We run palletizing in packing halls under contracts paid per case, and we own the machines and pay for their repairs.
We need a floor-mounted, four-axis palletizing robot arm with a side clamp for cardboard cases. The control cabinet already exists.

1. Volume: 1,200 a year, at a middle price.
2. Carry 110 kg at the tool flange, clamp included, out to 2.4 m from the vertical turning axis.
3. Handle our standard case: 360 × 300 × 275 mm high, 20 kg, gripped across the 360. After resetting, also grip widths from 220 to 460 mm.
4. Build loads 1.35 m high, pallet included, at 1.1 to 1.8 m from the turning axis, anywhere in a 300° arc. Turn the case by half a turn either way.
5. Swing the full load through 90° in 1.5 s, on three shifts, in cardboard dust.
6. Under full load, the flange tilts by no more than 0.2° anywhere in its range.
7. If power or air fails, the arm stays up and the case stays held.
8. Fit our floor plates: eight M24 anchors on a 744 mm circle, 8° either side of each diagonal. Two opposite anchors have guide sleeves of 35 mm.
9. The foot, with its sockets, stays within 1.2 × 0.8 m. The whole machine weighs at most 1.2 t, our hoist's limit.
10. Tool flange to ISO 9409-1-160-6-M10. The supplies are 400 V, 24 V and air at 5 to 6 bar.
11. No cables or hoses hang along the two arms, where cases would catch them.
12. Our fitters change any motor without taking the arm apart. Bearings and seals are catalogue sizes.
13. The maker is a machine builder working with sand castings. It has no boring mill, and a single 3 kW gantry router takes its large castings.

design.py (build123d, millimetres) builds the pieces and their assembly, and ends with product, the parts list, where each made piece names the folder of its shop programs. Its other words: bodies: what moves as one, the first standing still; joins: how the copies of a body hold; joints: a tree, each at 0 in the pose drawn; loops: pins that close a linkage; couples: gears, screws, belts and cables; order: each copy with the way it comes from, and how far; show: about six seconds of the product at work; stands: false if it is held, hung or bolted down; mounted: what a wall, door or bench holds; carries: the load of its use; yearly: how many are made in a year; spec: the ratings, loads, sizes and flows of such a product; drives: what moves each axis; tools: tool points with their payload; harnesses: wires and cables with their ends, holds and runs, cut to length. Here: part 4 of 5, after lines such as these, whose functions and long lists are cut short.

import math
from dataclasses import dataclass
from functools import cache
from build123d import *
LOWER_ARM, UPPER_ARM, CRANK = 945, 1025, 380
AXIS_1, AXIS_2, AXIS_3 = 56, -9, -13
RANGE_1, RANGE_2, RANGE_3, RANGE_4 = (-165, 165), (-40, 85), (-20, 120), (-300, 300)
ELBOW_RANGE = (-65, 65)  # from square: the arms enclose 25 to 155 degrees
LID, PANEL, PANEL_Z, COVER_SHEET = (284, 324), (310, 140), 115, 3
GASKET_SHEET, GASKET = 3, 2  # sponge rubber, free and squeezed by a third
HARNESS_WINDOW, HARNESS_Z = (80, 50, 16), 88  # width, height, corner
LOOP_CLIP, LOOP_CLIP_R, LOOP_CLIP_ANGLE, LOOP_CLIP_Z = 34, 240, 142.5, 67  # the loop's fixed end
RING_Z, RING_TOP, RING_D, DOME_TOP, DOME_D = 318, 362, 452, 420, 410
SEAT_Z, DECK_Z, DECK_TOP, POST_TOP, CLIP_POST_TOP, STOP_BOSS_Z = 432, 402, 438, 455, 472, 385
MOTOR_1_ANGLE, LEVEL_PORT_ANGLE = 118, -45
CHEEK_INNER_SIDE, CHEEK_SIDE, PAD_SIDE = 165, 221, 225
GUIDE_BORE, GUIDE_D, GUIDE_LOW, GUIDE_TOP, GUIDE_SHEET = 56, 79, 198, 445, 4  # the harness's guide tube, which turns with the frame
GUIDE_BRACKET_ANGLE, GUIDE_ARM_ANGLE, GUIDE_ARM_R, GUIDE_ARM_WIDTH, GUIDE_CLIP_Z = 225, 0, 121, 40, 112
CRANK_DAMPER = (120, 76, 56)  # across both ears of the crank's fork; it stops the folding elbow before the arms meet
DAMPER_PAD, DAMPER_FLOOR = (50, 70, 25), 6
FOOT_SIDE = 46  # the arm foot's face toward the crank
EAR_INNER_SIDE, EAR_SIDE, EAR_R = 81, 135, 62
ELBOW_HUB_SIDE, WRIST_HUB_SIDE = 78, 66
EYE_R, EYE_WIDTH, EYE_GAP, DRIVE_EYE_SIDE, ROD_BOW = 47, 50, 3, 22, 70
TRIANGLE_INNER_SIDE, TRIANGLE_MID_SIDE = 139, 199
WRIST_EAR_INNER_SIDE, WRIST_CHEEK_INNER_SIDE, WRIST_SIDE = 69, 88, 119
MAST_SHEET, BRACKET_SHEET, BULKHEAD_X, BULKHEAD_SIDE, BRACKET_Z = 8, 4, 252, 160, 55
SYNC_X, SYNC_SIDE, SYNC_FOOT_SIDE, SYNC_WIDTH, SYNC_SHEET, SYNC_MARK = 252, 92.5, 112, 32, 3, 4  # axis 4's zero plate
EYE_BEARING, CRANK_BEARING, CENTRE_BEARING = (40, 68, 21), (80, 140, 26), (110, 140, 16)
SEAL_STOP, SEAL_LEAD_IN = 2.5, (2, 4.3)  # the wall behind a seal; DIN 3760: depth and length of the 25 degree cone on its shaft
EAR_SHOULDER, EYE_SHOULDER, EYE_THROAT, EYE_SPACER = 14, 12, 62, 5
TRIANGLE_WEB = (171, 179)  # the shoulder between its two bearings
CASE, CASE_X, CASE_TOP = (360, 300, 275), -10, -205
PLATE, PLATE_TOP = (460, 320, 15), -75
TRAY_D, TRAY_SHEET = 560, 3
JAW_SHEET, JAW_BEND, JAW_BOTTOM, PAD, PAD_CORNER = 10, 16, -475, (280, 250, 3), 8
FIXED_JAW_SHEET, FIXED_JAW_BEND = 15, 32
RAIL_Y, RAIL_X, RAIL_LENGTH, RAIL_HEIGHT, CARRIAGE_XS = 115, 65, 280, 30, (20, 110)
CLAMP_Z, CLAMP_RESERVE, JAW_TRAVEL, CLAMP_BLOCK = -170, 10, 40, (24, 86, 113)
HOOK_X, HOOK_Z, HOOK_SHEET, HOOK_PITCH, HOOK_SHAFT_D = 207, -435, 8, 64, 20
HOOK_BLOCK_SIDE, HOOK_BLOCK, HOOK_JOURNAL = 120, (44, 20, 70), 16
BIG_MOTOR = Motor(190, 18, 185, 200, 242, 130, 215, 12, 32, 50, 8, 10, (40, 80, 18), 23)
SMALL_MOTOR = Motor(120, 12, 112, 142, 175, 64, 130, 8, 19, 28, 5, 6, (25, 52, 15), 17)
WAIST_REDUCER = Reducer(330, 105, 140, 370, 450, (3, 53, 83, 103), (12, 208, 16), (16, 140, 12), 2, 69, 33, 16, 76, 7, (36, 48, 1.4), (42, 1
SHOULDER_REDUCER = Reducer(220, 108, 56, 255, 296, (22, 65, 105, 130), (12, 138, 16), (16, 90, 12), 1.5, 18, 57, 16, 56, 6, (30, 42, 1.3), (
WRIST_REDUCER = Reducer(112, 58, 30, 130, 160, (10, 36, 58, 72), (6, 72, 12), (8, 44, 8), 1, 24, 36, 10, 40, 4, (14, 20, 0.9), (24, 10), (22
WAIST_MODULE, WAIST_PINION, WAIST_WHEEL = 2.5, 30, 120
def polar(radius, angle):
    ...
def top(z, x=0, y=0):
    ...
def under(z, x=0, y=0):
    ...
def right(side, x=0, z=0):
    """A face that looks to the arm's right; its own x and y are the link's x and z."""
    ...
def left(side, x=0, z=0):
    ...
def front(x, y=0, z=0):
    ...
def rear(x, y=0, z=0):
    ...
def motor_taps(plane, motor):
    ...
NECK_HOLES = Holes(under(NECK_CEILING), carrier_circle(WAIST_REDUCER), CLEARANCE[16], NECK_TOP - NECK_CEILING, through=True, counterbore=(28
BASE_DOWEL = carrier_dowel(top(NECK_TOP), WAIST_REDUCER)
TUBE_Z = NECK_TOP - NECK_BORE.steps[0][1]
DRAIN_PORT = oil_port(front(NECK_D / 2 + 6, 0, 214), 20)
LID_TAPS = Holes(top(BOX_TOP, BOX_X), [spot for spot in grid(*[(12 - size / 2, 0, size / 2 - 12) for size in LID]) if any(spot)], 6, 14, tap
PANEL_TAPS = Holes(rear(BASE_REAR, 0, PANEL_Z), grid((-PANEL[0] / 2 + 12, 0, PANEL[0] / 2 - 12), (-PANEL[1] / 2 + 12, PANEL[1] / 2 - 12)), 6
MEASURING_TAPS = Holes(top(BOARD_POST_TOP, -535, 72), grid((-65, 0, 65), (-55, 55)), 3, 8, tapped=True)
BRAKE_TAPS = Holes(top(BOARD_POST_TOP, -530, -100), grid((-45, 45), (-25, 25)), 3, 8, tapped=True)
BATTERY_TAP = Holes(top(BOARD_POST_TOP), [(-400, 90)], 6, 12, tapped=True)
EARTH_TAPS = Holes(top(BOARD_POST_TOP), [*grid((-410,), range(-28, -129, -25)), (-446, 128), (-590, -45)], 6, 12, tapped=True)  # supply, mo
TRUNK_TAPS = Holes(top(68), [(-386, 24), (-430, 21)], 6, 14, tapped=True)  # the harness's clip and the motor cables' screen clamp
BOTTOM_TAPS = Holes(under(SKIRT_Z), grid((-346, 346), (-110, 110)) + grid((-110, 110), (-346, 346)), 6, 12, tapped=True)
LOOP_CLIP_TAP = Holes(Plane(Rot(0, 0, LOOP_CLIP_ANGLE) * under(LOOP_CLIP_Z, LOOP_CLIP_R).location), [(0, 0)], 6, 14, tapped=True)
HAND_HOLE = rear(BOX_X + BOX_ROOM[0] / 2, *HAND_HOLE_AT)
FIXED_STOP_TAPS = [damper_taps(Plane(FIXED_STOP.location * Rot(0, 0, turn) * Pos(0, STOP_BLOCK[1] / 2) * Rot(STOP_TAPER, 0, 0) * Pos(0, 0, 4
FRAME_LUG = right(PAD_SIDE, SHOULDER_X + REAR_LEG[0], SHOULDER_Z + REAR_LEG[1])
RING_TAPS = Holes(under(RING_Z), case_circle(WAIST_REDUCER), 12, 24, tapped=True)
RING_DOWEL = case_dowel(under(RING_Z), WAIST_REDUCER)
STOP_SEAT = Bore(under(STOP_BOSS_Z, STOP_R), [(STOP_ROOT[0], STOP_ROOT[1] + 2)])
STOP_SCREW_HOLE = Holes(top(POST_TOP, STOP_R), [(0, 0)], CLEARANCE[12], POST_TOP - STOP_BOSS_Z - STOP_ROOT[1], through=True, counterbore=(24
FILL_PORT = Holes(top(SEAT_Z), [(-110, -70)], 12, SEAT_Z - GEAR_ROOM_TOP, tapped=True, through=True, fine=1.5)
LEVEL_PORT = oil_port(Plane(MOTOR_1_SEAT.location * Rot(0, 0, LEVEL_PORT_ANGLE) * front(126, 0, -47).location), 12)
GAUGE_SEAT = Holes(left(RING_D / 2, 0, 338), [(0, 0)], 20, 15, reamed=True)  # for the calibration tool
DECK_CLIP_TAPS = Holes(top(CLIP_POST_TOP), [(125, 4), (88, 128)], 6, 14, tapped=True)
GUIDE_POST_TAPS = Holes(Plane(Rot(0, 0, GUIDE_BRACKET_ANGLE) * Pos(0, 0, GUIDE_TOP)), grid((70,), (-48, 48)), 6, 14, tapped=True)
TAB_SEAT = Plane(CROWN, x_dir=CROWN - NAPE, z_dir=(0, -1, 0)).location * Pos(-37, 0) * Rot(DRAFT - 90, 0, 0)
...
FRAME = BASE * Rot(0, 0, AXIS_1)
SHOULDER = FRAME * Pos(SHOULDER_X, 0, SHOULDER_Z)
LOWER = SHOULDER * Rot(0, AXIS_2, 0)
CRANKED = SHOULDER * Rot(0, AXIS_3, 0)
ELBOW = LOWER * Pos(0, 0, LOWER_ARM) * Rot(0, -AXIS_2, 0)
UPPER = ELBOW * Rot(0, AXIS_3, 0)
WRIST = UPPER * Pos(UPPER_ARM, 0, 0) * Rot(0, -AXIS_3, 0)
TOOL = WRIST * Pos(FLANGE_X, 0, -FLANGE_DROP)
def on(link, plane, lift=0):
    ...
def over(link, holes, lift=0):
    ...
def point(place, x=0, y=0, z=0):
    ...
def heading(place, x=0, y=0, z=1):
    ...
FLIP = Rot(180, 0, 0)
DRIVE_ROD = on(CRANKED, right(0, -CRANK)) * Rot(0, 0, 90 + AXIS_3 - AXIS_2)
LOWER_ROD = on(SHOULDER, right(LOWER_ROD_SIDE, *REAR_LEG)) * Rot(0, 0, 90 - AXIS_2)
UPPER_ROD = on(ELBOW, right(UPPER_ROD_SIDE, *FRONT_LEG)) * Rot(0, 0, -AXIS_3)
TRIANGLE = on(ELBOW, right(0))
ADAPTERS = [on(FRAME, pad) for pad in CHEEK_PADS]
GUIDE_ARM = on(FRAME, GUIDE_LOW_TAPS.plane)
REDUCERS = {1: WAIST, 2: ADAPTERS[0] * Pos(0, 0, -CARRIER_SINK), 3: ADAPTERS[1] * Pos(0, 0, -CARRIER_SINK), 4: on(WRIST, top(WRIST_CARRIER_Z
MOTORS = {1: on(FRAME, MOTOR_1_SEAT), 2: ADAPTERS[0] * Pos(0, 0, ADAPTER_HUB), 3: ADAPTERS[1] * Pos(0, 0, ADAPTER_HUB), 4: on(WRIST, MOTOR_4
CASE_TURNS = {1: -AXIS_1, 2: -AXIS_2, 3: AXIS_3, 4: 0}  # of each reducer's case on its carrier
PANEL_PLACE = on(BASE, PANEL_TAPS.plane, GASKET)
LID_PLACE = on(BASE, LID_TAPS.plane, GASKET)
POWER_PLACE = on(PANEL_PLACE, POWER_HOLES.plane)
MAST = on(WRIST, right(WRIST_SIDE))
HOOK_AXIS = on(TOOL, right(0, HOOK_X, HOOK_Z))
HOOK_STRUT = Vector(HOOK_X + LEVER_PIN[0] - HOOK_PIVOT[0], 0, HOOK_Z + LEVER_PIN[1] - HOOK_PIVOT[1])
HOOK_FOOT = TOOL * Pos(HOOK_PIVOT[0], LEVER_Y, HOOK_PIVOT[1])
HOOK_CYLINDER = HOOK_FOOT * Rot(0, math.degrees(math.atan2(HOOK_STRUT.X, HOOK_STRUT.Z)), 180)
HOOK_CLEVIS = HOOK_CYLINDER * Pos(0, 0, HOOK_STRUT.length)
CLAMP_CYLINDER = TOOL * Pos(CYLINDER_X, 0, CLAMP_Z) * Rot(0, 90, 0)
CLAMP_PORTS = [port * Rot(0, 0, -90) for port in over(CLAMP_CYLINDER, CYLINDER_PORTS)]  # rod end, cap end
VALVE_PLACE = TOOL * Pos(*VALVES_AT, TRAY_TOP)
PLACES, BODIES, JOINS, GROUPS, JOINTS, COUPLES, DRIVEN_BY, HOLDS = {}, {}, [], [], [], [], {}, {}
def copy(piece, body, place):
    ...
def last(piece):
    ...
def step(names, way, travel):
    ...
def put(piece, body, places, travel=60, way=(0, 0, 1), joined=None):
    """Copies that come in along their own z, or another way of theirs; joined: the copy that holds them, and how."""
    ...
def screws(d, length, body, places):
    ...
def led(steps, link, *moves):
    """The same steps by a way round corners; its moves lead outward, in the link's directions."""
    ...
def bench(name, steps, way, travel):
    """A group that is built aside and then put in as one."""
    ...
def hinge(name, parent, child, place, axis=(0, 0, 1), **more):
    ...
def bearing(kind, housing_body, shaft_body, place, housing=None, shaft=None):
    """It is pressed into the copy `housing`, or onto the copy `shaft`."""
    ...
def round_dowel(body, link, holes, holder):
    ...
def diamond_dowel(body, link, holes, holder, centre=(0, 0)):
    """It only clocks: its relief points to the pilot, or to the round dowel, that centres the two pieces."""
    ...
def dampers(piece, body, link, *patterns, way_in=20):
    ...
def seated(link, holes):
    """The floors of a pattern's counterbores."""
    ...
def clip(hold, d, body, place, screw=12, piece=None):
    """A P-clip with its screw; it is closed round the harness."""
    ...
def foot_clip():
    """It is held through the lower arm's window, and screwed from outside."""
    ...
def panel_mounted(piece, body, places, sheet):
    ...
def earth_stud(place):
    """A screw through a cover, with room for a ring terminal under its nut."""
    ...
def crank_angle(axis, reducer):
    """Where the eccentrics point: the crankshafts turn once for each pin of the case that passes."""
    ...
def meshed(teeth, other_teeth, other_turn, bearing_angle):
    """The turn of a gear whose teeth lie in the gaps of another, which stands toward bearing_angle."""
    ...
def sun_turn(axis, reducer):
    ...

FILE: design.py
def reducer_unit(axis, kind, reducer, fixed, turning):
    """The steps that make a reducer ready, with its O-rings. The crankshafts swing the discs, whose lobes push the case round."""
    place, crank = REDUCERS[axis], crank_angle(axis, reducer)
    parts = [copy(f"{kind} reducer carrier", fixed, place), copy(f"{kind} reducer case", turning, place * Rot(0, 0, CASE_TURNS[axis]))]
    parts += [copy(f"{kind} main bearing", turning, place * Pos(0, 0, level)) for level in main_bearing_size(reducer)[1]]
    along = (0, 0, -1 if axis < 3 else 1)  # the direction of its axis, in the reducer's own frame
    shafts, discs, spots = [f"crankshaft {axis}{letter}" for letter in "abc"], [f"disc {axis}{letter}" for letter in "ab"], crankshaft_spots(reducer)
    for name, spot in zip(shafts, spots):
        parts.append(copy(f"{kind} crankshaft", name, place * Pos(*spot) * Rot(0, 0, crank)))
        hinge(name, fixed, name, place * Pos(*spot, -reducer.carrier_length / 2), along)
    for k, name in enumerate(discs):
        centre = place * Pos(*polar(reducer.crankshaft[2], crank + 180 * k), -reducer.discs[0] - (k + 0.5) * reducer.discs[1])
        parts.append(copy(f"{kind} cycloid disc", name, centre * Rot(180 * k, 0, 0)))
        hinge(name, shafts[0], name, centre * Pos(*spots[0]), along)
        COUPLES.append({"follows": name, "drive": f"axis {axis}", "ratio": -reducer.pins, "between": [parts[-1], parts[1]], "unit": True})
    COUPLES.extend({"follows": name, "drive": discs[0], "ratio": -1, "between": [BODIES[name][0], BODIES[discs[0]][0]], "unit": True} for name in shafts)
    if axis == 1:
        parts += [copy("Centre gear", "centre gear", place * Rot(0, 0, sun_turn(1, reducer))), copy("Centre gear lower bearing", fixed, place * Pos(0, 0, -reducer.carrier_length))]
    in_face = place * Pos(0, 0, CORD / 2 - CORD_GROOVE[0])
    return [{"put": parts}, put(f"{kind} case seal", turning, place * Pos(0, 0, 5 - reducer.levels[3]), 90, (0, 0, -1)),
            put(f"{kind} carrier seal", fixed, place * Pos(0, 0, 3) if axis == 1 else in_face, 20), *[put("Oil way seal", fixed, in_face * Pos(*spot), 20) for spot in oil_spots(reducer)]]


def motor_unit(axis, size, body, pinion_name, sizes, screw, meshes, teeth, turn):
    """A motor gets its O-ring and pinion on the bench, and is then pushed into mesh and screwed down."""
    motor, place, rotor = sizes.motor, MOTORS[axis], f"rotor {axis}"
    parts = [copy(f"{size} motor {part}", body, place) for part in ("stator", "housing", "brake", "resolver", "cover")]
    parts += [copy(f"{size} motor bearing", body, place * Pos(0, 0, level)) for level in (4, motor_levels(motor)[2])]
    parts.append(copy(f"{size} motor rotor", rotor, place * Rot(0, 0, turn)))
    steps = [{"put": parts}, put(f"{size} motor seal", body, place * Pos(0, 0, -2.5), 60, (0, 0, -1)), put(pinion_name, rotor, place * Rot(0, 0, turn), 60, (0, 0, -1)),
             screws(motor.shaft_screw, screw, rotor, place * Pos(0, 0, -sizes.levels[3]) * FLIP)]
    DRIVEN_BY[axis] = [parts[0], parts[-1]]
    hinge(rotor, body, rotor, place * Pos(0, 0, 12), (0, 0, -1 if axis == 2 else 1))
    COUPLES.append({"follows": rotor, "drive": meshes, "ratio": -teeth / sizes.teeth, "between": [last(pinion_name), BODIES[meshes][0]]})
    seats = over(place, motor_taps(top(0), motor), motor.flange_thick)
    return [bench(f"motor {axis}", steps, heading(place), sizes.levels[3] + 30), put("Motor screw", body, seats, 40) if motor is BIG_MOTOR else screws(motor.screw, 25, body, seats)]


def rod_with_bearings(piece, body, place, bores, shaft_bodies, kind="Eye bearing"):
    steps = [put(piece, body, place)]
    for bore, shaft_body in zip(bores, shaft_bodies):
        seat = on(place, bore.plane, -bore.steps[0][1])
        steps += [bearing(kind, body, shaft_body, seat, last(piece)), put("Circlip", body, seat * Pos(0, 0, EYE_BEARING[2]), 30)]
    return steps


def rod_closure(body, face, rod_body, rod):
    return [put("Eye spacer", body, face * Pos(0, 0, STUB_REACH - EYE_SPACER), 30), put("Small lock nut", body, face * Pos(0, 0, STUB_REACH), 30),
            put("Eye cap", rod_body, face * Pos(0, 0, EYE_GAP + EYE_WIDTH), 15, joined=(rod, "press"))]

def fit_waist():
    tube = on(BASE, top(TUBE_Z))
    sealed = [put("Cable tube", "base", tube), put("Tube foot seal", "base", tube * Pos(0, 0, -TUBE_SPIGOT / 2), 20, (0, 0, -1)),
              *[put("Tube bush", "base", on(tube, mouth), 30, joined=("Cable tube-1", "press")) for mouth in (top(TUBE_TOP), under(-TUBE_SPIGOT))]]
    steps = [put("Base", "base", BASE), diamond_dowel("base", BASE, BASE_DOWEL, "Base-1"), *dampers("Damper pad", "base", BASE, *FIXED_STOP_TAPS),
             bench("cable tube", sealed, [0, 0, 1], 60), screws(5, 16, "base", over(tube, TUBE_HOLES)), put("Drain plug", "base", over(BASE, DRAIN_PORT), 20)]
    frame = [put("Frame", "frame", FRAME), diamond_dowel("frame", FRAME, RING_DOWEL, "Frame-1"), *dampers("Shoulder damper", "frame", FRAME, *SHOULDER_DAMPER_TAPS),
             put("Zero tab", "frame", FRAME * TAB_SEAT, 30), screws(5, 16, "frame", over(FRAME, TAB_TAPS, SYNC_SHEET)),
             put("Centre gear upper bearing", "frame", on(FRAME, top(CENTRE_BEARING_Z)), 110, (0, 0, -1), ("Frame-1", "press")),
             bench("reducer 1", reducer_unit(1, "Waist", WAIST_REDUCER, "base", "frame"), [0, 0, -1], 120),
             screws(12, 50, "frame", over(FRAME, RING_TAPS, WAIST_REDUCER.levels[2] - WAIST_REDUCER.levels[1])),
             put("Stop pin", "frame", on(FRAME, STOP_SEAT.plane)), screws(12, 35, "frame", seated(FRAME, STOP_SCREW_HOLE))]
    guide = [put("Guide tube", "frame", FRAME), put("Guide bracket", "frame", on(FRAME, GUIDE_TOP_TAPS.plane), 20), screws(5, 16, "frame", over(FRAME, GUIDE_TOP_TAPS, GUIDE_SHEET))]
    hinge("centre gear", "frame", "centre gear", on(FRAME, top(CENTRE_BEARING_Z + 8)))
    COUPLES.append({"follows": "centre gear", "drive": "axis 1", "ratio": -WAIST_REDUCER.pins * WAIST_REDUCER.planet / WAIST_REDUCER.sun - 1,
                    "between": ["Centre gear-1", "Waist reducer carrier-1"], "unit": True})
    return steps + [bench("frame", frame, [0, 0, 1], 250), screws(16, 60, "base", seated(BASE, NECK_HOLES)),
                    put("Tube seal", "frame", on(FRAME, under(SEAT_Z)), 30, (0, 0, -1), ("Frame-1", "press")), put("Oil plug", "frame", over(FRAME, FILL_PORT), 20),
                    put("Oil plug", "frame", over(FRAME, LEVEL_PORT), 20), put("Gauge plug", "frame", over(FRAME, GAUGE_SEAT), 15, joined=("Frame-1", "press")),
                    bench("guide tube", guide, [0, 0, 1], 260), screws(6, 16, "frame", over(FRAME, GUIDE_POST_TAPS, GUIDE_SHEET)),
                    put("Guide arm", "frame", GUIDE_ARM, 200), screws(5, 16, "frame", over(FRAME, GUIDE_LOW_TAPS, GUIDE_SHEET)),
                    *motor_unit(1, "Large", "frame", "Waist pinion", WAIST_PINION_SIZES, 25, "centre gear", WAIST_WHEEL,
                                meshed(WAIST_PINION, WAIST_WHEEL, -sun_turn(1, WAIST_REDUCER) - AXIS_1 - MOTOR_1_ANGLE, 180))]


def fit_shoulder():
    crank = [put("Crank", "crank", CRANKED), diamond_dowel("crank", CRANKED, CRANK_DRIVE_SEAT[2], "Crank-1"),
             bearing("Crank bearing", "lower arm", "crank", on(LOWER, right(-FOOT_SIDE)), shaft="Crank-1")]
    arm = [put("Lower arm", "lower arm", LOWER), diamond_dowel("lower arm", LOWER, LOWER_DRIVE_SEAT[2], "Lower arm-1"), *dampers("Elbow damper", "lower arm", LOWER, ELBOW_DAMPER_TAPS, way_in=70),
           *dampers("Crank damper", "lower arm", LOWER, ARM_DAMPER_TAPS[CRANK_DAMPER]), *dampers("Damper pad", "lower arm", LOWER, ARM_DAMPER_TAPS[DAMPER_PAD]),
           bench("crank", crank, heading(CRANKED, 0, 1, 0), 200)]
    steps = [bench("lower arm", arm, [0, 0, 1], 450)]
    for axis, body, link, seat, adapter in ((2, "lower arm", LOWER, LOWER_DRIVE_SEAT, ADAPTERS[0]), (3, "crank", CRANKED, CRANK_DRIVE_SEAT, ADAPTERS[1])):
        unit = reducer_unit(axis, "Shoulder", SHOULDER_REDUCER, "frame", body)
        steps += [bench(f"reducer {axis}", unit, heading(adapter), 170), screws(12, 60, body, over(link, seat[1], SHOULDER_REDUCER.levels[2] - SHOULDER_REDUCER.levels[1])),
                  bench(f"adapter {axis}", [put("Motor adapter", "frame", adapter), diamond_dowel("frame", adapter, ADAPTER_DOWEL, last("Motor adapter"))], heading(adapter), 60),
                  put("Adapter screw", "frame", seated(adapter, ADAPTER_HOLES), 35), screws(16, 50, "frame", seated(adapter, ADAPTER_CARRIER_HOLES)),
                  *[put(piece, "frame", port, 20) for piece, port in zip(("Oil plug", "Drain valve"), over(adapter, ADAPTER_PORTS))],
                  *motor_unit(axis, "Large", "frame", "Shoulder pinion", SHOULDER_PINION_SIZES, 140, f"crankshaft {axis}a", SHOULDER_REDUCER.planet, sun_turn(axis, SHOULDER_REDUCER))]
    return steps


def fit_elbow():
    steps = [step([copy("Upper arm", "upper arm", UPPER)], heading(LOWER), 160)]
    for face, shaft in ((right, "Triangle shaft"), (left, "Elbow shaft")):
        steps += [put(shaft, "upper arm", on(UPPER, face(ELBOW_HUB_SIDE)), 120), put("Elbow seal", "lower arm", on(ELBOW, face(EAR_INNER_SIDE + SEAL_STOP)), 140, joined=("Lower arm-1", "press")),
                  bearing("Elbow bearing", "lower arm", "upper arm", on(ELBOW, face(ELBOW_BEARING_SIDE)), "Lower arm-1")]
    steps += [put("Elbow lock nut", "upper arm", on(ELBOW, left(ELBOW_HUB_SIDE + ELBOW_REACH)), 30), put("Elbow cap", "lower arm", on(ELBOW, left(EAR_SIDE)), 15, joined=("Lower arm-1", "press")),
              put("Spacer seal", "lower arm", on(ELBOW, right(EAR_SIDE)) * FLIP, 110, (0, 0, -1), ("Lower arm-1", "press")),
              put("Elbow spacer", "upper arm", on(ELBOW, right(ELBOW_HUB_SIDE + ELBOW_REACH)), 120)]
    forks = (("crank", CRANKED), ("upper arm", UPPER))
    rod = rod_with_bearings("Drive rod", "drive rod", DRIVE_ROD, DRIVE_ROD_BORES, ("crank", "upper arm"), "Rod bearing")
    rod += [put(seal, "drive rod", [on(DRIVE_ROD, face(level, x)) for x in (0, LOWER_ARM)], 20, (0, 0, -1), ("Drive rod-1", "press"))
            for seal, face, level in (("Eye seal", under, DRIVE_EYE_SIDE - 0.5), ("Throat seal", top, 0.5 - DRIVE_EYE_SIDE))]
    rod += [put("Fork spacer", body, on(link, face(EYE_BEARING[2] / 2, -CRANK)), 30) for body, link in forks for face in (right, left)]
    steps.append(bench("drive rod", rod, heading(UPPER, -1, 0, 0), 140))
    for k, (body, link) in enumerate(forks, 1):
        steps += [put("Fork pin", body, on(link, FORK_FACES[0]), 130), screws(6, 16, body, over(link, PIN_LOCK_TAP, PIN_HEAD[1]))]
        JOINS.extend([last("Fork pin"), seat, "press"] for seat in (f"{body.capitalize()}-1", f"Rod bearing inner ring-{k}", f"Fork spacer-{2 * k - 1}", f"Fork spacer-{2 * k}"))
    return steps


def fit_wrist():
    drive = reducer_unit(4, "Wrist", WRIST_REDUCER, "wrist", "flange")
    disc = [put("Turning disc", "flange", TOOL), diamond_dowel("flange", TOOL, DISC_CASE_DOWEL, "Turning disc-1")]
    drive += [bench("turning disc", disc, [0, 0, -1], 30), screws(6, 35, "flange", over(TOOL, DISC_CASE_TAPS, WRIST_REDUCER.levels[2] - WRIST_REDUCER.levels[1])),
              put("Disc plug", "flange", over(TOOL, DISC_DRAIN, -DISC_PLUG[1]), 20)]
    wrist = [put("Wrist housing", "wrist", WRIST), diamond_dowel("wrist", WRIST, WRIST_DOWEL, "Wrist housing-1"),
             put("Zero plate", "wrist", WRIST, 30, (0, 0, -1)), screws(5, 16, "wrist", over(WRIST, SYNC_TAPS, SYNC_SHEET)),
             bench("reducer 4", drive, [0, 0, -1], 90), put("Carrier washer", "wrist", seated(WRIST, WRIST_CARRIER_HOLES), 30),
             screws(8, 30, "wrist", [seat * Pos(0, 0, CARRIER_WASHER[2]) for seat in seated(WRIST, WRIST_CARRIER_HOLES)]), put("Oil plug", "wrist", over(WRIST, WRIST_PORT), 20),
             *motor_unit(4, "Small", "wrist", "Wrist pinion", WRIST_PINION_SIZES, 80, "crankshaft 4a", WRIST_REDUCER.planet, sun_turn(4, WRIST_REDUCER))]
    steps = [bench("wrist", wrist, heading(WRIST, 0.3, 0, -1), 400)]
    for face in (right, left):
        steps += [put("Wrist shaft", "upper arm", on(WRIST, face(WRIST_HUB_SIDE)), 110), put("Wrist seal", "wrist", on(WRIST, face(WRIST_EAR_INNER_SIDE + SEAL_STOP)), joined=("Wrist housing-1", "press")),
                  put("Wrist shim", "upper arm", on(WRIST, face(WRIST_BEARING_SIDE - WRIST_SHIM[2]))), bearing("Wrist bearing", "wrist", "upper arm", on(WRIST, face(WRIST_BEARING_SIDE)), "Wrist housing-1")]
    steps += [put("Small lock nut", "upper arm", on(WRIST, face(WRIST_HUB_SIDE + WRIST_STUB.reach)), 30) for face in (right, left)]
    steps += [put("Eye cap", "wrist", on(WRIST, face(WRIST_SIDE)), 15, joined=("Wrist housing-1", "press")) for face in (right, left)]
    return steps


def fit_levelling():
    horn, lug = on(WRIST, HORN_SEAT[0].plane), on(FRAME, FRAME_LUG)
    ahead, behind = on(TRIANGLE, TRIANGLE_FRONT_SEAT[0].plane), on(TRIANGLE, TRIANGLE_REAR_SEAT[0].plane)
    triangle = [put("Triangle", "triangle", TRIANGLE), bearing("Elbow bearing", "triangle", "upper arm", on(TRIANGLE, under(TRIANGLE_WEB[0])), "Triangle-1"),
                put("Spacer seal", "triangle", on(TRIANGLE, top(TRIANGLE_INNER_SIDE)), 20, (0, 0, -1), ("Triangle-1", "press")), put("Stub shaft", "triangle", ahead), put("Stub shaft", "triangle", behind),
                bench("upper rod", rod_with_bearings("Upper levelling rod", "upper rod", UPPER_ROD, UPPER_ROD_BORES, ("triangle", "wrist")), heading(ahead), 70),
                *rod_closure("triangle", ahead, "upper rod", "Upper levelling rod-1")]
    return [put("Stub shaft", "wrist", horn), put("Stub shaft", "frame", lug), bench("triangle", triangle, heading(TRIANGLE), 120),
            put("Cone spacer", "upper arm", on(TRIANGLE, top(TRIANGLE_WEB[0] - CONE_SET_BACK))),
            bearing("Elbow bearing", "triangle", "upper arm", on(TRIANGLE, top(TRIANGLE_WEB[1])), "Triangle-1"),
            put("Elbow lock nut", "upper arm", on(TRIANGLE, top(ELBOW_HUB_SIDE + TRIANGLE_REACH)), 30), put("Elbow cap", "triangle", on(TRIANGLE, top(PAD_SIDE)), 15, joined=("Triangle-1", "press")),
            *rod_closure("wrist", horn, "upper rod", "Upper levelling rod-1"),
            bench("lower rod", rod_with_bearings("Lower levelling rod", "lower rod", LOWER_ROD, LOWER_ROD_BORES, ("frame", "triangle")), heading(lug), 70),
            *rod_closure("frame", lug, "lower rod", "Lower levelling rod-1"), *rod_closure("triangle", behind, "lower rod", "Lower levelling rod-1")]


BATTERY_CLIP = over(BASE, BATTERY_TAP)[0]
LID_EARTH, PANEL_EARTH = LID_PLACE * Pos(*LID_EARTH_SPOT), PANEL_PLACE * Pos(*PANEL_EARTH_SPOT)
BUTTONS = [LID_PLACE * Pos(x, y, COVER_SHEET + GUARD_FLOOR) for x, y in BUTTON_SPOTS]
SIGNAL_SOCKET, CUSTOMER_SOCKET, AIR_UNION = (PANEL_PLACE * Pos(*spot, COVER_SHEET) for spot in (SIGNAL_SPOT, CUSTOMER_SPOT, AIR_SPOT))
WRIST_SOCKET, WRIST_UNION = (on(WRIST, front(BULKHEAD_X, -BULKHEAD_SIDE, z)) for z in BULKHEAD_ZS)


def close_round_harness():
    """The arm's harness is drawn in finished, with all its plugs. Only then do the grommet's halves and the clips go round it."""
    trunk, deck, upper = over(BASE, TRUNK_TAPS), over(FRAME, DECK_CLIP_TAPS), over(UPPER, UPPER_CLIP_TAPS)
    halves = [put("Harness grommet", "base", on(BASE, rear(-343, 0, HARNESS_Z)) * Rot(0, 0, turn), joined=("Base-1", "glue")) for turn in (0, 180)]
    insert = [*led([put("Power insert", "base", POWER_PLACE)], BASE, (70, 0, 0), (0, 0, 150)), screws(3, 10, "base", over(POWER_PLACE, INSERT_TAPS, INSERT_LUG))]
    return [*insert, *led(halves, BASE, (-17, 0, 0), (0, 0, 15), (-50, 0, 0), (0, 0, 150)),
            *clip("base", LOOP_CLIP, "base", trunk[0] * Rot(0, 0, 90)), *clip("screens", SCREEN_CLAMP, "base", trunk[1] * Rot(0, 0, 90), piece="Screen clamp"),
            *clip("loop", LOOP_CLIP, "base", over(BASE, LOOP_CLIP_TAP)[0]),
            *led(clip("guide", LOOP_CLIP, "frame", over(GUIDE_ARM, GUIDE_CLIP_TAP)[0] * Rot(0, 0, -90), 10), GUIDE_ARM, (60, 0, 0), (0, 0, 140)),
            *led([put("Hand-hole plug", "base", on(BASE, HAND_HOLE), joined=("Base-1", "press"))], BASE, (-18, 0, 0), (0, 0, 8), (-30, 0, 0), (0, -10, 0), (0, 0, 150)),
            *led(clip("deck left", 24, "frame", deck[1]), FRAME, (0, 0, 30), (0, -130, 0), (-700, 0, 0)),
            *led(clip("deck front", 24, "frame", deck[0] * Rot(0, 0, 90)), FRAME, (0, 0, 30), (-700, 0, 0)),
            *foot_clip(), *clip("lower arm", ARM_CLIP, "lower arm", over(LOWER, LOWER_CLIP_TAPS)[0] * Rot(0, 0, 175)),
            *led(clip("lower arm fork", ARM_CLIP, "lower arm", over(LOWER, FORK_CLIP_TAP)[0] * Rot(0, 0, 180)), LOWER, (-130, 0, 0)),
            *led(clip("upper arm rear", ARM_CLIP, "upper arm", upper[0] * Rot(0, 0, -90)), UPPER, (0, -20, 0), (-10, 0, -8), (0, -70, 0)),
            *clip("upper arm middle", ARM_CLIP, "upper arm", upper[1] * Rot(0, 0, -97)),
            *led(clip("upper arm front", ARM_CLIP, "upper arm", upper[2] * Rot(0, 0, -97)), UPPER, (0, -20, 0), (15, 0, -7), (0, -70, 0)),
            *clip("wrist", ARM_CLIP, "wrist", over(WRIST, WRIST_CLIP_TAP)[0] * Rot(0, 0, 180)),
            put("Glide liner", "base", on(BASE, BOTTOM_TAPS.plane), 30), put("Bottom plate", "base", on(BASE, BOTTOM_TAPS.plane, LINER_SHEET), 30),
            screws(6, 16, "base", over(BASE, BOTTOM_TAPS, LINER_SHEET + BOTTOM_SHEET))]


def fit_electrics():
    steps = []
    for board, taps in (("Measuring board", MEASURING_TAPS), ("Brake board", BRAKE_TAPS)):
        steps += [put("Standoff", "base", over(BASE, taps), 15), put(board, "base", on(BASE, taps.plane, STANDOFF), 170), screws(3, 6, "base", over(BASE, taps, STANDOFF + BOARD_THICK))]
    pack = [put("Cable clip 18", "base", BATTERY_CLIP), put("Battery", "base", BATTERY_CLIP * clip_eye(BATTERY[0]), 60, (0, 1, 0), ("Cable clip 18-1", "clamp"))]
    steps += [bench("battery", pack, [0, 0, 1], 170), screws(6, 12, "base", BATTERY_CLIP * Pos(0, 0, CLIP_LEGS)), put("Earth screw", "base", over(BASE, EARTH_TAPS, 1), 170)]
    plate = [put("Connector plate", "base", PANEL_PLACE), put("Power socket", "base", POWER_PLACE, 30), screws(4, 16, "base", over(PANEL_PLACE, POWER_HOLES, 4)),
             put("Socket nut", "base", [place * FLIP for place in over(PANEL_PLACE, POWER_HOLES, -COVER_SHEET)], 30), *earth_stud(PANEL_EARTH),
             *panel_mounted("Signal socket", "base", [SIGNAL_SOCKET], COVER_SHEET), *panel_mounted("Tool socket", "base", [CUSTOMER_SOCKET], COVER_SHEET),
             *panel_mounted("Air union", "base", [AIR_UNION], COVER_SHEET)]
    steps += [put("Plate gasket", "base", on(BASE, PANEL_TAPS.plane), 10), bench("connector plate", plate, heading(PANEL_PLACE), 40), screws(6, 16, "base", over(BASE, PANEL_TAPS, GASKET + COVER_SHEET))]
    steps += [put("Hose mast", "wrist", MAST, 80), put("Bulkhead bracket", "wrist", WRIST, 80, (0, -1, 0)), screws(8, 25, "wrist", over(WRIST, BRACKET_TAPS, MAST_SHEET + BRACKET_SHEET)),
              *panel_mounted("Tool socket", "wrist", [WRIST_SOCKET], BRACKET_SHEET), *panel_mounted("Air union", "wrist", [WRIST_UNION], BRACKET_SHEET), *close_round_harness()]
    for hold, place, turn in zip(("mast foot", "mast head", "mast arm"), over(MAST, MAST_TAPS, -MAST_SHEET), (0, 0, 195)):  # inside, clear of the levelling rod
        steps += clip(hold, 24, "wrist", place * Rot(0, 0, turn) * FLIP, 10)
    lid = [put("Base lid", "base", LID_PLACE), *earth_stud(LID_EARTH), put("Button guard", "base", [place * Pos(0, 0, -GUARD_FLOOR) for place in BUTTONS], 20),
           *panel_mounted("Brake button", "base", BUTTONS, COVER_SHEET + GUARD_FLOOR)]
    return steps + [put("Lid gasket", "base", on(BASE, LID_TAPS.plane), 10), bench("lid", lid, [0, 0, 1], 40), screws(6, 16, "base", over(BASE, LID_TAPS, GASKET + COVER_SHEET))]


def clipped_pin(piece, size, body, fork):
    head = on(fork, right(size[1] / 2))
    return [put(piece, body, head, 35), put(f"{piece} clip", body, head * Pos(0, 0, -size[1] - PIN_END_PLAY) * Rot(0, 180, 0), 20, (-1, 0, 0))]

def fit_clamp():
    down, ahead = (0, 0, -1), heading(TOOL, 1, 0, 0)
    on_tray = over(TOOL, HOSE_CLIP_TAPS, TRAY_SHEET)
    hooks = [put("Hook shaft", "hooks", HOOK_AXIS)]
    for y in sorted(HOOK_YS, key=abs):
        hooks.append(put("Lever hook" if y == LEVER_Y else "Hook", "hooks", HOOK_AXIS * Pos(0, 0, -y - HOOK_SHEET / 2), 130, (0, 0, -y), ("Hook shaft-1", "weld")))
    for way in (-1, 1):
        block = TOOL * Pos(JAW_X, way * HOOK_BLOCK_SIDE, HOOK_Z)
        bushed = [put("Hook block", "jaw", block), put("Hook bush", "jaw", on(block, HOOK_BLOCK_BORE.plane, -HOOK_BLOCK[1]), 30, joined=(last("Hook block"), "press"))]
        hooks.append(bench(last("Hook block").lower(), bushed, heading(TOOL, 0, way, 0), 30))
    strut = [{"put": [copy("Hook cylinder", "hook cylinder", HOOK_CYLINDER), copy("Hook piston", "hook piston", HOOK_CLEVIS)]},
             put("Clevis nut", "hook piston", HOOK_CLEVIS * Pos(0, 0, -CLEVIS_REACH - 5), 30), put("Rod clevis", "hook piston", HOOK_CLEVIS, 30),
             put("Small air fitting", "hook cylinder", over(HOOK_CYLINDER, HOOK_PORTS), 15)]
    jaw = [put("Moving jaw", "jaw", TOOL), put("Jaw pad", "jaw", on(TOOL, rear(JAW_X - JAW_SHEET, 0, PAD_Z)), 20, joined=("Moving jaw-1", "glue")),
           bench("hooks", hooks, ahead, 120), screws(8, 45, "jaw", over(TOOL, JAW_BLOCK_TAPS, HOOK_BLOCK[0] - HOOK_BLOCK_HOLES.counterbore[1])),
           put("Clevis foot", "jaw", HOOK_FOOT, 30, (1, 0, 0)), screws(6, 12, "jaw", over(TOOL, JAW_FOOT_TAPS, FOOT_BASE)), bench("hook cylinder", strut, ahead, 80),
           *clipped_pin("Foot pin", FOOT_PIN, "jaw", HOOK_FOOT), *clipped_pin("Clevis pin", CLEVIS_PIN, "hook piston", HOOK_CLEVIS)]
    clamp = [put("Clamp plate", "flange", TOOL), round_dowel("flange", TOOL, PLATE_DOWELS, "Clamp plate-1"),
             diamond_dowel("flange", TOOL, PLATE_DOWELS, "Clamp plate-1", PLATE_DOWELS.spots[0]),
             put("Hose tray", "flange", on(TOOL, top(PLATE_TOP)), 10), screws(6, 12, "flange", over(TOOL, TRAY_TAPS, TRAY_SHEET)),
             put("Valve terminal", "flange", VALVE_PLACE, 20), screws(5, 35, "flange", over(TOOL, VALVE_TAPS, TRAY_SHEET + VALVES[2] - 18)),
             put("Case sensor", "flange", over(TOOL, SENSOR_TAP, TRAY_SHEET), 50), *clip("tray", 24, "flange", on_tray[0] * Rot(0, 0, 222), 16), *clip("tray front", 10, "flange", on_tray[1] * Rot(0, 0, -100), 16),
             *clip("tray side", 4, "flange", on_tray[2] * Rot(0, 0, 20), 16)]
    for y in (-RAIL_Y, RAIL_Y):
        guide = [copy("Guide rail", "flange", on(TOOL, under(PLATE_Z, RAIL_X, y))), *[copy("Guide carriage", "jaw", on(TOOL, under(PLATE_Z, x, y))) for x in CARRIAGE_XS]]
        clamp.append(step(guide, list(down), 20))
    rail_screws = over(TOOL, RAIL_TAPS, RAIL_SINK)
    pushed = {f"Guide carriage-{k + 1}": [way * (30, 60)[k % 2] for way in ahead] for k in range(4)}  # every second screw lies under a carriage
    clamp += [screws(5, 20, "flange", rail_screws[0::4] + rail_screws[1::4]), {**screws(5, 20, "flange", rail_screws[2::4] + rail_screws[3::4]), "aside": pushed}]
    cylinder = [{"put": [copy("Clamp cylinder", "flange", CLAMP_CYLINDER), copy("Clamp piston", "jaw", CLAMP_CYLINDER * Pos(0, 0, CLAMP_RESERVE))]},
                *[put(piece, "flange", port, 15) for piece, port in zip(("Clamp check valve", "Large air fitting"), CLAMP_PORTS)], put("Cylinder bracket", "flange", TOOL, 20, (-1, 0, 0)),
                screws(8, 35, "flange", over(TOOL, BLOCK_CYLINDER_HOLES)), put("Piston spacer", "jaw", over(TOOL, JAW_ROD_HOLE, -PISTON_SPACER[2]), 35)]
    jaw_seats = [over(TOOL, FIXED_JAW_HOLES)[k] for k in (0, 1, 6, 7)]
    clamp += [bench("clamp cylinder", cylinder, list(down), 60), screws(8, 35, "flange", over(TOOL, BLOCK_FOOT_HOLES)),
              put("Fixed jaw", "flange", TOOL, 300, (-1, 0, 0)), put("Jaw washer", "flange", jaw_seats, 30), screws(10, 30, "flange", [seat * Pos(0, 0, JAW_WASHER[2]) for seat in jaw_seats]),
              put("Jaw pad", "flange", on(TOOL, front(FIXED_JAW_X + FIXED_JAW_SHEET, 0, PAD_Z)), 20, joined=("Fixed jaw-1", "glue")),
              bench("moving jaw", jaw, ahead, 280), *led([screws(5, 16, "jaw", over(TOOL, JAW_SLIDE_HOLES))], TOOL, (0, 0, -400)),
              put("Piston washer", "jaw", over(TOOL, JAW_ROD_HOLE), 30), put("Piston nut", "jaw", over(TOOL, JAW_ROD_HOLE, PISTON_WASHER[2]), 30)]
    neck = [put("Tool neck", "flange", TOOL), diamond_dowel("flange", TOOL, NECK_FOOT_DOWEL, "Tool neck-1")]
    return [diamond_dowel("flange", TOOL, DISC_DOWEL, "Turning disc-1"), bench("tool neck", neck, list(down), 30),
            screws(10, 30, "flange", over(TOOL, NECK_TOOL_HOLES)), put("Mounting plate", "flange", TOOL, 30, down), screws(10, 30, "flange", seated(TOOL, MOUNT_NECK_HOLES)),
            bench("clamp", clamp, list(down), 80), *led([screws(12, 35, "flange", over(TOOL, MOUNT_CLAMP_HOLES))], TOOL, (0, 0, 70), (-500, 0, 0)),
            put("Case", "flange", on(TOOL, top(CASE_TOP, CASE_X)), 350, (0, -1, 0))]


def travel(limits, drawn):
    return [limit - drawn for limit in limits]


ACROSS = (0, 1, 0)
hinge("axis 1", "base", "frame", on(BASE, top(RING_Z - 30)), range=travel(RANGE_1, AXIS_1))
hinge("axis 2", "frame", "lower arm", SHOULDER, ACROSS, range=travel(RANGE_2, AXIS_2), after={"axis 3": 22.5 - AXIS_3})
hinge("axis 3", "frame", "crank", SHOULDER, ACROSS, range=travel(RANGE_3, AXIS_3), after={"axis 2": 50 - AXIS_2})
hinge("elbow", "lower arm", "upper arm", ELBOW, ACROSS, range=travel(ELBOW_RANGE, AXIS_3 - AXIS_2), after={"axis 2": 50 - AXIS_2})
hinge("wrist pivot", "upper arm", "wrist", WRIST, ACROSS)
hinge("axis 4", "wrist", "flange", TOOL * Pos(0, 0, 60), range=list(RANGE_4))
hinge("crank pin", "crank", "drive rod", DRIVE_ROD)
hinge("triangle pivot", "upper arm", "triangle", on(TRIANGLE, top(TRIANGLE_WEB[0])))
hinge("frame lug", "frame", "lower rod", LOWER_ROD)
hinge("front leg", "triangle", "upper rod", UPPER_ROD)
JOINTS.append({"name": "clamp", "type": "slide", "on": "flange", "moves": "jaw", "at": point(CLAMP_CYLINDER), "axis": heading(CLAMP_CYLINDER), "range": [0, JAW_TRAVEL]})
hinge("hook shaft", "jaw", "hooks", HOOK_AXIS)
hinge("hook foot", "jaw", "hook cylinder", HOOK_FOOT, ACROSS)
HOOK_STROKE = round(HOOK_STRUT.length - HOOK_CYLINDER_SHUT, 1)
JOINTS.append({"name": "hook", "type": "slide", "on": "hook cylinder", "moves": "hook piston", "at": point(HOOK_CYLINDER, z=HOOK_CYLINDER_SHOULDER),
               "axis": heading(HOOK_CYLINDER, z=-1), "range": [0, HOOK_STROKE]})
LOOPS = [{"between": list(bodies), "at": point(place), "axis": heading(place)} for bodies, place in (
    (("drive rod", "upper arm"), DRIVE_ROD * Pos(LOWER_ARM, 0)), (("lower rod", "triangle"), LOWER_ROD * Pos(LOWER_ARM, 0)),
    (("upper rod", "wrist"), UPPER_ROD * Pos(UPPER_ARM, 0)), (("hook piston", "hooks"), on(HOOK_CLEVIS, right(0))))]
STEPS = [*fit_waist(), *fit_shoulder(), *fit_elbow(), *fit_wrist(), *fit_levelling(), *fit_electrics(), *fit_clamp()]


# ================================================================ wiring
# The controller stands in a cabinet of its own, with the drives, fuses, contactors and stop circuit. It supplies, at the base's sockets:
#   400 V three-phase, one drive to each motor: 11 A to motors 1 and 3, 13 A to motor 2 at full load and reach (15 A at standstill torque, 38 A peak) and 3.5 A to motor 4;
#     power socket, poles 1 to 12, and each motor's power cable, whose screen is laid bare under the screen clamp and bonded to its plug's shell
#   24 V 3 A for the brakes: power socket, poles 13 to 15, the brake board with its four release buttons, and two cores of each power cable
#   24 V 0.3 A for the measuring board: signal socket; the 7.2 V battery keeps the turn counts; a resolver cable to each motor also carries its thermistor,
#     and its screen's drain wire goes to the board's earthed strip
#   24 V 0.5 A for the clamp's four valve coils and its case sensor: tool socket and tool cable; both valves are bistable, so without power jaw and hooks stay as they are
#   earth: the power socket's leading earth contact to the base, and from studs of their own to each cover and to each motor plug's earth contact
#   air at 6 bar: air union, hose, dump valve, regulator, valves and a flow control on each port; a check valve in the clamp cylinder's rod-end port keeps the grip if the air fails or a tube bursts, and is released by hand to clear a jam
def plug(copy_name, by, place, rise=0, **more):
    """An end whose mouth lies on the z axis of a place."""
    return {"on": copy_name, "by": by, "at": point(place, z=rise), "out": heading(place), "row": heading(place, 1, 0, 0), **more}


def earth_ring(copy_name, place, out):
    return {"on": copy_name, "by": "ring M6", "at": point(place), "out": heading(BASE, *out), "row": heading(place)}


def loose(place, at, along):
    return {"at": point(place, *at), "along": heading(place, *along)}


def way_by(place, *spots):
    return [point(place, *spot) for spot in spots]


def cable(kind, d, start, end, cores):
    return {"kind": kind, "d": d, "from": start, "to": end, "cores": [[net, str(a), str(b), colour, amps] for net, a, b, colour, amps in cores]}


def hose(size, start, end):
    return {"kind": f"blue PU hose {size}x{size - 2}", "d": size, "from": start, "to": end}


COLOURS = ["white", "brown", "green", "yellow", "grey", "pink", "blue", "red", "green-yellow"]
TOOL_CORES = [(net, k, k, COLOURS[k - 1], 0.2) for k, net in enumerate(("CASE", "TOOL24V", "CLAMP", "UNCLAMP", "HOOK", "UNHOOK", "TOOL0V"), 1)]

MOTOR_PLUGS = {BIG_MOTOR: ("M23 6", (1, 2, 6), 3), SMALL_MOTOR: ("M17 7", (1, 2, 3), 7)}  # 5 + PE and 6 + PE: the places of U, V, W and of the leading earth contact
BRAKE_PINS = (4, 5)
MOTOR_CABLES = {1: (4, 12.8, 11), 2: (4, 12.8, 13), 3: (4, 12.8, 11), 4: (0.75, 8, 3.5)}  # mm2, diameter, amps


def waist_loop():
    """A coil round axis 1, from the base's clip up to the guide arm's. The arm winds and unwinds it, so that the cables bend and are not twisted."""
    wrap = LOOP_CLIP_ANGLE - GUIDE_ARM_ANGLE - AXIS_1 + 360
    coil = zip((195, 170, 155, 150, 155, 160, 160, 152, 145), (44, 42, 42, 42, 46, 56, 72, 88, 100))
    return way_by(BASE, *[(*polar(radius, LOOP_CLIP_ANGLE - wrap * k / 10), z) for k, (radius, z) in enumerate(coil, 1)])


def waist_riser(side):
    """From the guide arm's clip up into the guide tube."""
    return way_by(GUIDE_ARM, (118, 62, 110), (58, 72, 92), (10, 28 + side, 45), (0, side, -20))


def arm_harness():
    ends = {"power": plug("Power socket-1", "heavy-duty 24", POWER_PLACE * FLIP, POWER_INSERT, drawn="Power insert-1", amps=40, mm2=10),
            "jackets": {"by": "strip", **loose(BASE, (-462, 0, 86), (1, 0, 0))},
            **{f"earth {k}": earth_ring(f"Earth screw-{k + 1}", place, (-1, 0.4, 0)) for k, place in enumerate(over(BASE, EARTH_TAPS)[:5])},
            "link": plug("Signal socket-1", "M12 12", SIGNAL_SOCKET * FLIP, PANEL_BARREL),
            "tool in": plug("Tool socket-1", "M12 8", CUSTOMER_SOCKET * FLIP, PANEL_BARREL), "tool out": plug("Tool socket-2", "M12 8", WRIST_SOCKET * FLIP, PANEL_BARREL),
            "air in": plug("Air union-1", "fitting", AIR_UNION * FLIP, PANEL_BARREL), "air out": plug("Air union-2", "fitting", WRIST_UNION * FLIP, PANEL_BARREL),
            "brake supply": {"board": "Brake board-1", "ref": "J1"}, "brakes": {"board": "Brake board-1", "ref": "J2"}, "controller": {"board": "Measuring board-1", "ref": "J5"}}
    wires = [[net, f"power.{13 + k}", f"brake supply.{k + 1}", f"0.75 mm2 {colour}", 2.7] for k, (net, colour) in enumerate((("+24V", "red"), ("GND", "blue"), ("RELEASE", "white")))]
    wires += [[net, f"link.{k}", f"controller.{k}", f"0.25 mm2 {COLOURS[k - 1]}", 0.3] for k, net in enumerate(("+24V", "GND", "LINKA", "LINKB", "PTC0", "PTC4"), 1)]
    wires.append(["PE", "power.19", "earth 0.1", "4 mm2 green-yellow"])
    cables = [cable("7x0.25 screened torsion robot cable", 6.5, "tool in", "tool out", TOOL_CORES), hose(8, "air in", "air out")]
    for axis, place in MOTORS.items():
        motor, housing = (BIG_MOTOR, f"Large motor housing-{axis}") if axis < 4 else (SMALL_MOTOR, "Small motor housing-1")
        section, d, amps = MOTOR_CABLES[axis]
        (power_plug, phase_pins, earth_pin), angled = MOTOR_PLUGS[motor], {"exit": [0, 0, -1]} if axis in (1, 4) else {}
        for name, by, x in zip(("motor", "resolver"), (power_plug, "M12 12"), SOCKET_XS):
            ends[f"{name} {axis}"] = plug(housing, by, on(place, right(motor.across / 2, x, motor.body - 20)), SOCKET_RISE, **angled)
        ends[f"input {axis}"] = {"board": "Measuring board-1", "ref": f"J{axis}", "keyed": "numbered sleeves and stepped lengths"}
        phases = [(f"{phase}{axis}", 3 * axis - 2 + k, phase_pins[k], colour, amps) for k, (phase, colour) in enumerate(zip("UVW", ("brown", "black", "grey")))]
        brake = [(f"BRAKE{axis}", 19 + 2 * axis, BRAKE_PINS[0], "red 0.75 mm2", 0.8), ("GND", 20 + 2 * axis, BRAKE_PINS[1], "blue 0.75 mm2", 0.8)]
        cables.append(cable(f"6x{section} screened torsion robot cable, 600 V", d, "jackets", f"motor {axis}", [*phases, ("PE", 16 + axis, earth_pin, "green-yellow", 0), *brake]))
        wires += [[net, f"power.{pole}", f"jackets.{pole}", f"{section} mm2 {colour} flex 600 V", amps] for net, pole, _, colour, _ in phases]
        wires += [[net, f"brakes.{pole - 20}", f"jackets.{pole}", colour, 0.8] for net, pole, _, colour, _ in brake]
        wires.append(["PE", f"earth {axis}.1", f"jackets.{16 + axis}", f"{section} mm2 green-yellow flex"])
        nets = [f"EXC{axis}", "GND", f"SIN{axis}", "GND", f"COS{axis}", "GND", f"PTC{axis - 1}", f"PTC{axis}", "PE"]
        cables.append(cable("9x0.14 screened torsion robot cable, four twisted pairs and a drain wire", 5.4, f"input {axis}", f"resolver {axis}", [(net, k, k, COLOURS[k - 1], 0.05) for k, net in enumerate(nets, 1)]))
    holds = {name: {**HOLDS[name], "after": HOLDS[name]["by"]} for name in ("screens", "base", "loop", "guide", "deck front", "deck left", "lower arm foot", "lower arm",
                                                                           "lower arm fork", "upper arm rear", "upper arm middle", "upper arm front", "wrist")}
    holds.update({"earths": loose(BASE, (-468, -26, 68), (0.5, -1, -0.4)), "cores": loose(BASE, (-520, -10, 98), (1, 0, 0)), "signals": loose(BASE, (-455, 45, 130), (-1, 0.6, 0.3))})
    runs = [["power", 125, "cores", 63, "jackets", 32, "screens", 44.2, "base"], ["cores", 70, "earths"], *[["earths", length, f"earth {k}"] for k, length in enumerate((57, 63, 80, 100, 120))],
            ["cores", 120, *way_by(BASE, (-560, -50, 112)), "brake supply"], ["cores", 110, *way_by(BASE, (-525, -55, 115)), "brakes"],
            ["base", 99, "signals"], ["signals", 145, "tool in"], ["signals", 205, *way_by(BASE, (-540, 0, 150)), "air in"],
            *[["signals", length, f"input {axis}"] for axis, length in zip(MOTORS, (115, 130, 155, 190))],
            {"via": ["base", 278, *way_by(BASE, (-310, 4, HARNESS_Z), (-225, 78, 60)), "loop", 1250, *waist_loop(), "guide"], "cover": "braid"},
            {"via": ["guide", 678, *waist_riser(13), *way_by(FRAME, (0, -14, 260), (-6, -13, 380), (30, -15, 462)), "deck front"], "cover": "braid"},
            {"via": ["guide", 704, *waist_riser(-13), *way_by(FRAME, (0, 14, 260), (-8, 10, 380), (14, 32, 465), (55, 80, 490)), "deck left"], "cover": "braid"},
            ["deck left", 200, *way_by(FRAME, (50, 210, 500)), "motor 1"], ["deck left", 175, *way_by(FRAME, (52, 190, 510)), "resolver 1"],
            *[["deck left", length, *way_by(FRAME, (80 + x, 220, 468), (160 + x, 310, 480), (245 + x, 390, 510)), f"{name} 3"] for name, x, length in (("motor", 0, 450), ("resolver", 18, 465))],
            *[["deck front", length, *way_by(FRAME, (215 + x, -55, 478), (252 + x, -195, 492), (252 + x, -360, 505)), f"{name} 2"] for name, x, length in (("motor", 14, 570), ("resolver", -4, 565))],
            {"via": ["deck front", 593, *way_by(FRAME, (215, -12, 515), (266, -17, 600), (275, -17, 742)), *way_by(LOWER, (10, -15, 120)), "lower arm foot", 281, "lower arm", 174, "lower arm fork",
                     550, *way_by(LOWER, (62, 0, 760), (35, 0, 860), (10, 0, 960)), *way_by(UPPER, (75, 0, 85)), "upper arm rear", 457, "upper arm middle", 209, "upper arm front",
                     327, *way_by(UPPER, (960, 0, 10), (1030, 0, -10)), *way_by(WRIST, (62, 0, -55)), "wrist"], "cover": "sleeve"},
            *[["wrist", length, *way_by(WRIST, (72, 40, -190), (80, 115, -205), (150 + x, 150, -165), (205 + x, 120, -100)), f"{name} 4"]
              for name, x, length in (("motor", -5, 440), ("resolver", 5, 450))],
            *[["wrist", length, *way_by(WRIST, (70, -35, -185), (68, -115, -190), (85, -150, -115), (130 - z / 2, -160, z - 50)), name]
              for name, z, length in zip(("tool out", "air out"), BULKHEAD_ZS, (565, 505))]]
    link = {name: ends.pop(name) for name in ("link", "controller")}
    return [{"name": "Arm", "after": "Air union-2", "ends": ends, "holds": holds, "runs": runs, "wires": [wire for wire in wires if not wire[1].startswith("link")], "cables": cables},
            {"name": "Controller link", "after": "Air union-2", "ends": link, "runs": [{"via": ["link", 125, "controller"], "cover": "twisted"}],
             "wires": [wire for wire in wires if wire[1].startswith("link")]}]


def cover_earths():
    """The lid's lead parts at a bullet connector, so that the lid can be laid aside."""
    posts, joint = over(BASE, EARTH_TAPS), {"by": "bullet", "at": point(BASE, -440, 120, 140)}
    leads = {"Lid earth": (earth_ring("Earth screw-6", posts[5], (0, -1, 0)), {**joint, "out": [0, 0, -1], "mates": "Lid tail.post"}, 125),
             "Lid tail": ({**joint, "out": [0, 0, 1], "mates": "Lid earth.cover"}, earth_ring("Earth stud-2", LID_EARTH * FLIP, (0, 1, 0)), 110),
             "Plate earth": (earth_ring("Earth screw-7", posts[6], (0, -1, 0)), earth_ring("Earth stud-1", PANEL_EARTH * FLIP, (0, 0, -1)), 150)}
    return [{"name": name, "after": "Air union-2", "ends": {"post": post, "cover": cover}, "runs": [["post", length, "cover"]],
             "wires": [["PE", "post.1", "cover.1", "2.5 mm2 green-yellow flex"]]} for name, (post, cover, length) in leads.items()]


def battery_lead():
    return {"name": "Battery lead", "after": "Air union-2",
            "ends": {"pack": plug("Battery-1", "lead", on(BATTERY_CLIP * clip_eye(BATTERY[0]), right(BATTERY[1] / 2)), pitch=3), "board": {"board": "Measuring board-1", "ref": "J6"}},
            "runs": [["pack", 100, *way_by(BASE, (-430, 42, 66), (-465, 40, 88)), "board"]],
            "wires": [["BAT", "pack.1", "board.1", "AWG24 red", 0.05], ["GND", "pack.2", "board.2", "AWG24 black", 0.05]]}


def button_harness():
    buttons = {f"button {axis}": plug(f"Brake button-{axis}", "solder", place * FLIP, PANEL_BARREL, pitch=6) for axis, place in enumerate(BUTTONS, 1)}
    return {"name": "Brake buttons", "after": "Air union-2", "ends": {"board": {"board": "Brake board-1", "ref": "J3"}, **buttons},
            "holds": {"fan": loose(BASE, (-520, -115, 135), (0, 0, 1))},
            "runs": [{"via": ["board", 195, *way_by(BASE, (-480, -135, 95), (-440, -135, 110), (-480, -110, 115)), "fan"], "cover": "sleeve"},
                     *[["fan", length, name] for name, length in zip(buttons, (90, 60, 60, 90))]],
            "wires": [[net, f"board.{2 * axis - 2 + k}", f"button {axis}.{k}", f"AWG22 {colour}", 0.8]
                      for axis in MOTORS for k, net, colour in ((1, "+24V", "red"), (2, f"BRAKE{axis}", COLOURS[axis - 1]))]}


def clamp_harness():
    ends = {"plug": plug("Tool socket-2", "M12 8", WRIST_SOCKET, 12), "union": plug("Air union-2", "fitting", WRIST_UNION, 12),
            "valves": plug("Valve terminal-1", "M12 8", on(VALVE_PLACE, VALVE_SOCKET)), "inlet": plug("Valve terminal-1", "fitting", on(VALVE_PLACE, right(VALVES[1] / 2, 10, 12)))}
    loop = way_by(WRIST, (575, -90, 140), (680, -40, 25), (590, 10, -112), (555, 15, -225), (470, -80, -290), (360, -190, -305), (220, -225, -305))  # a little wide, to follow all of axis 4
    return {"name": "Clamp", "ends": ends, "holds": {name: HOLDS[name] for name in ("mast foot", "mast head", "mast arm", "tray")},
            "runs": [["plug", 240, *way_by(WRIST, (385, -140, 90), (372, -100, 120), (335, -100, 155)), "mast foot"],
                     ["union", 330, *way_by(WRIST, (345, -160, 35), (392, -125, 55), (362, -88, 100), (330, -96, 155)), "mast foot"],
                     {"via": ["mast foot", 187, "mast head", 430, *way_by(WRIST, (395, -101, 462), (480, -101, 405)), "mast arm", 1420, *loop, "tray"], "cover": "conduit 17"},
                     ["tray", 127, "valves"], ["tray", 158, "inlet"]],
            "cables": [cable("7x0.25 robot cable", 5.9, "plug", "valves", TOOL_CORES), hose(8, "union", "inlet")]}


def clamp_tubes():
    tubes = []
    for k, (y, length, port, fitting) in enumerate(zip((-8, 8), (400, 260), over(CLAMP_CYLINDER, CYLINDER_PORTS), ("Clamp check valve-1", "Large air fitting-1")), 1):
        x, way = (TOOL.inverse() * port).position.X, TUBE_WAY.plane.origin
        tubes.append({"name": f"Clamp tube {k}", "after": "Fixed jaw-1", "cables": [hose(6, "valve", "port")],
                      "ends": {"valve": plug("Valve terminal-1", "fitting", on(TOOL, under(TRAY_TOP, way.X, way.Y - y))), "port": plug(fitting, "fitting", port, FITTING)},
                      "runs": [["valve", length, *way_by(TOOL, (way.X + 25, way.Y - y, CLAMP_Z + 25), (x - 45, way.Y - y, CLAMP_Z)), "port"]]})
    tubes.append({"name": "Clamp pilot tube", "after": "Fixed jaw-1", "cables": [hose(6, "feed", "pilot")],
                  "ends": {"feed": plug("Large air fitting-1", "fitting", on(CLAMP_PORTS[1], TOWARD_ROD), PILOT_MOUTH),
                           "pilot": plug("Clamp check valve-1", "fitting", on(CLAMP_PORTS[0], TOWARD_CAP), PILOT_MOUTH)},
                  "runs": [["feed", 96, "pilot"]]})
    ends, runs = {}, []
    for k, (length, port) in enumerate(zip((370, 535), over(HOOK_CYLINDER, HOOK_PORTS)), 1):
        ends.update({f"valve {k}": plug("Valve terminal-1", "fitting", on(VALVE_PLACE, front(VALVES[0] / 2, 8 + 14 * k, 12))), f"port {k}": plug(f"Small air fitting-{k}", "fitting", port, FITTING)})
        runs += [[f"valve {k}", 360, *way_by(TOOL, (-80, 88 + 14 * k, MOUNT_TOP + 12), (0, 88 + 12 * k, MOUNT_TOP + 20), (80, 84 + 10 * k, MOUNT_TOP + 12)), "tray front"],
                 ["tray front", length, *way_by(TOOL, (290, 65, TRAY_TOP + 15 * k), (320 + 30 * k, 30 + 20 * k, TRAY_TOP - 60), (290 + 40 * k, -10, TRAY_TOP - 15 - 95 * k)), f"port {k}"]]
    sensor = {"name": "Sensor lead", "cables": [{"kind": "3x0.14 sensor cable", "d": 3.5, "from": "sensor", "to": "input", "amps": 0.05}],
              "ends": {"sensor": plug("Case sensor-1", "lead", over(TOOL, SENSOR_TAP, TRAY_SHEET)[0], 14), "input": plug("Valve terminal-1", "M8 3", on(VALVE_PLACE, SENSOR_SOCKET))},
              "holds": {"tray side": HOLDS["tray side"]},
              "runs": [["sensor", 280, *way_by(TOOL, (70, -85, TRAY_TOP + 45), (-50, -105, TRAY_TOP + 25)), "tray side", 245, *way_by(TOOL, (-125, -10, TRAY_TOP + 25), (-180, 30, TRAY_TOP + 95)), "input"]]}
    return [*tubes, {"name": "Hook tubes", "ends": ends, "holds": {"tray front": HOLDS["tray front"]}, "runs": runs, "cables": [hose(6, f"valve {k}", f"port {k}") for k in (1, 2)]}, sensor]


HARNESSES = [*arm_harness(), *cover_earths(), battery_lead(), button_harness(), clamp_harness(), *clamp_tubes()]

# ================================================================ pieces
WHITE, BLACK = "#f1f1ee paint", "#1c1c1c paint"
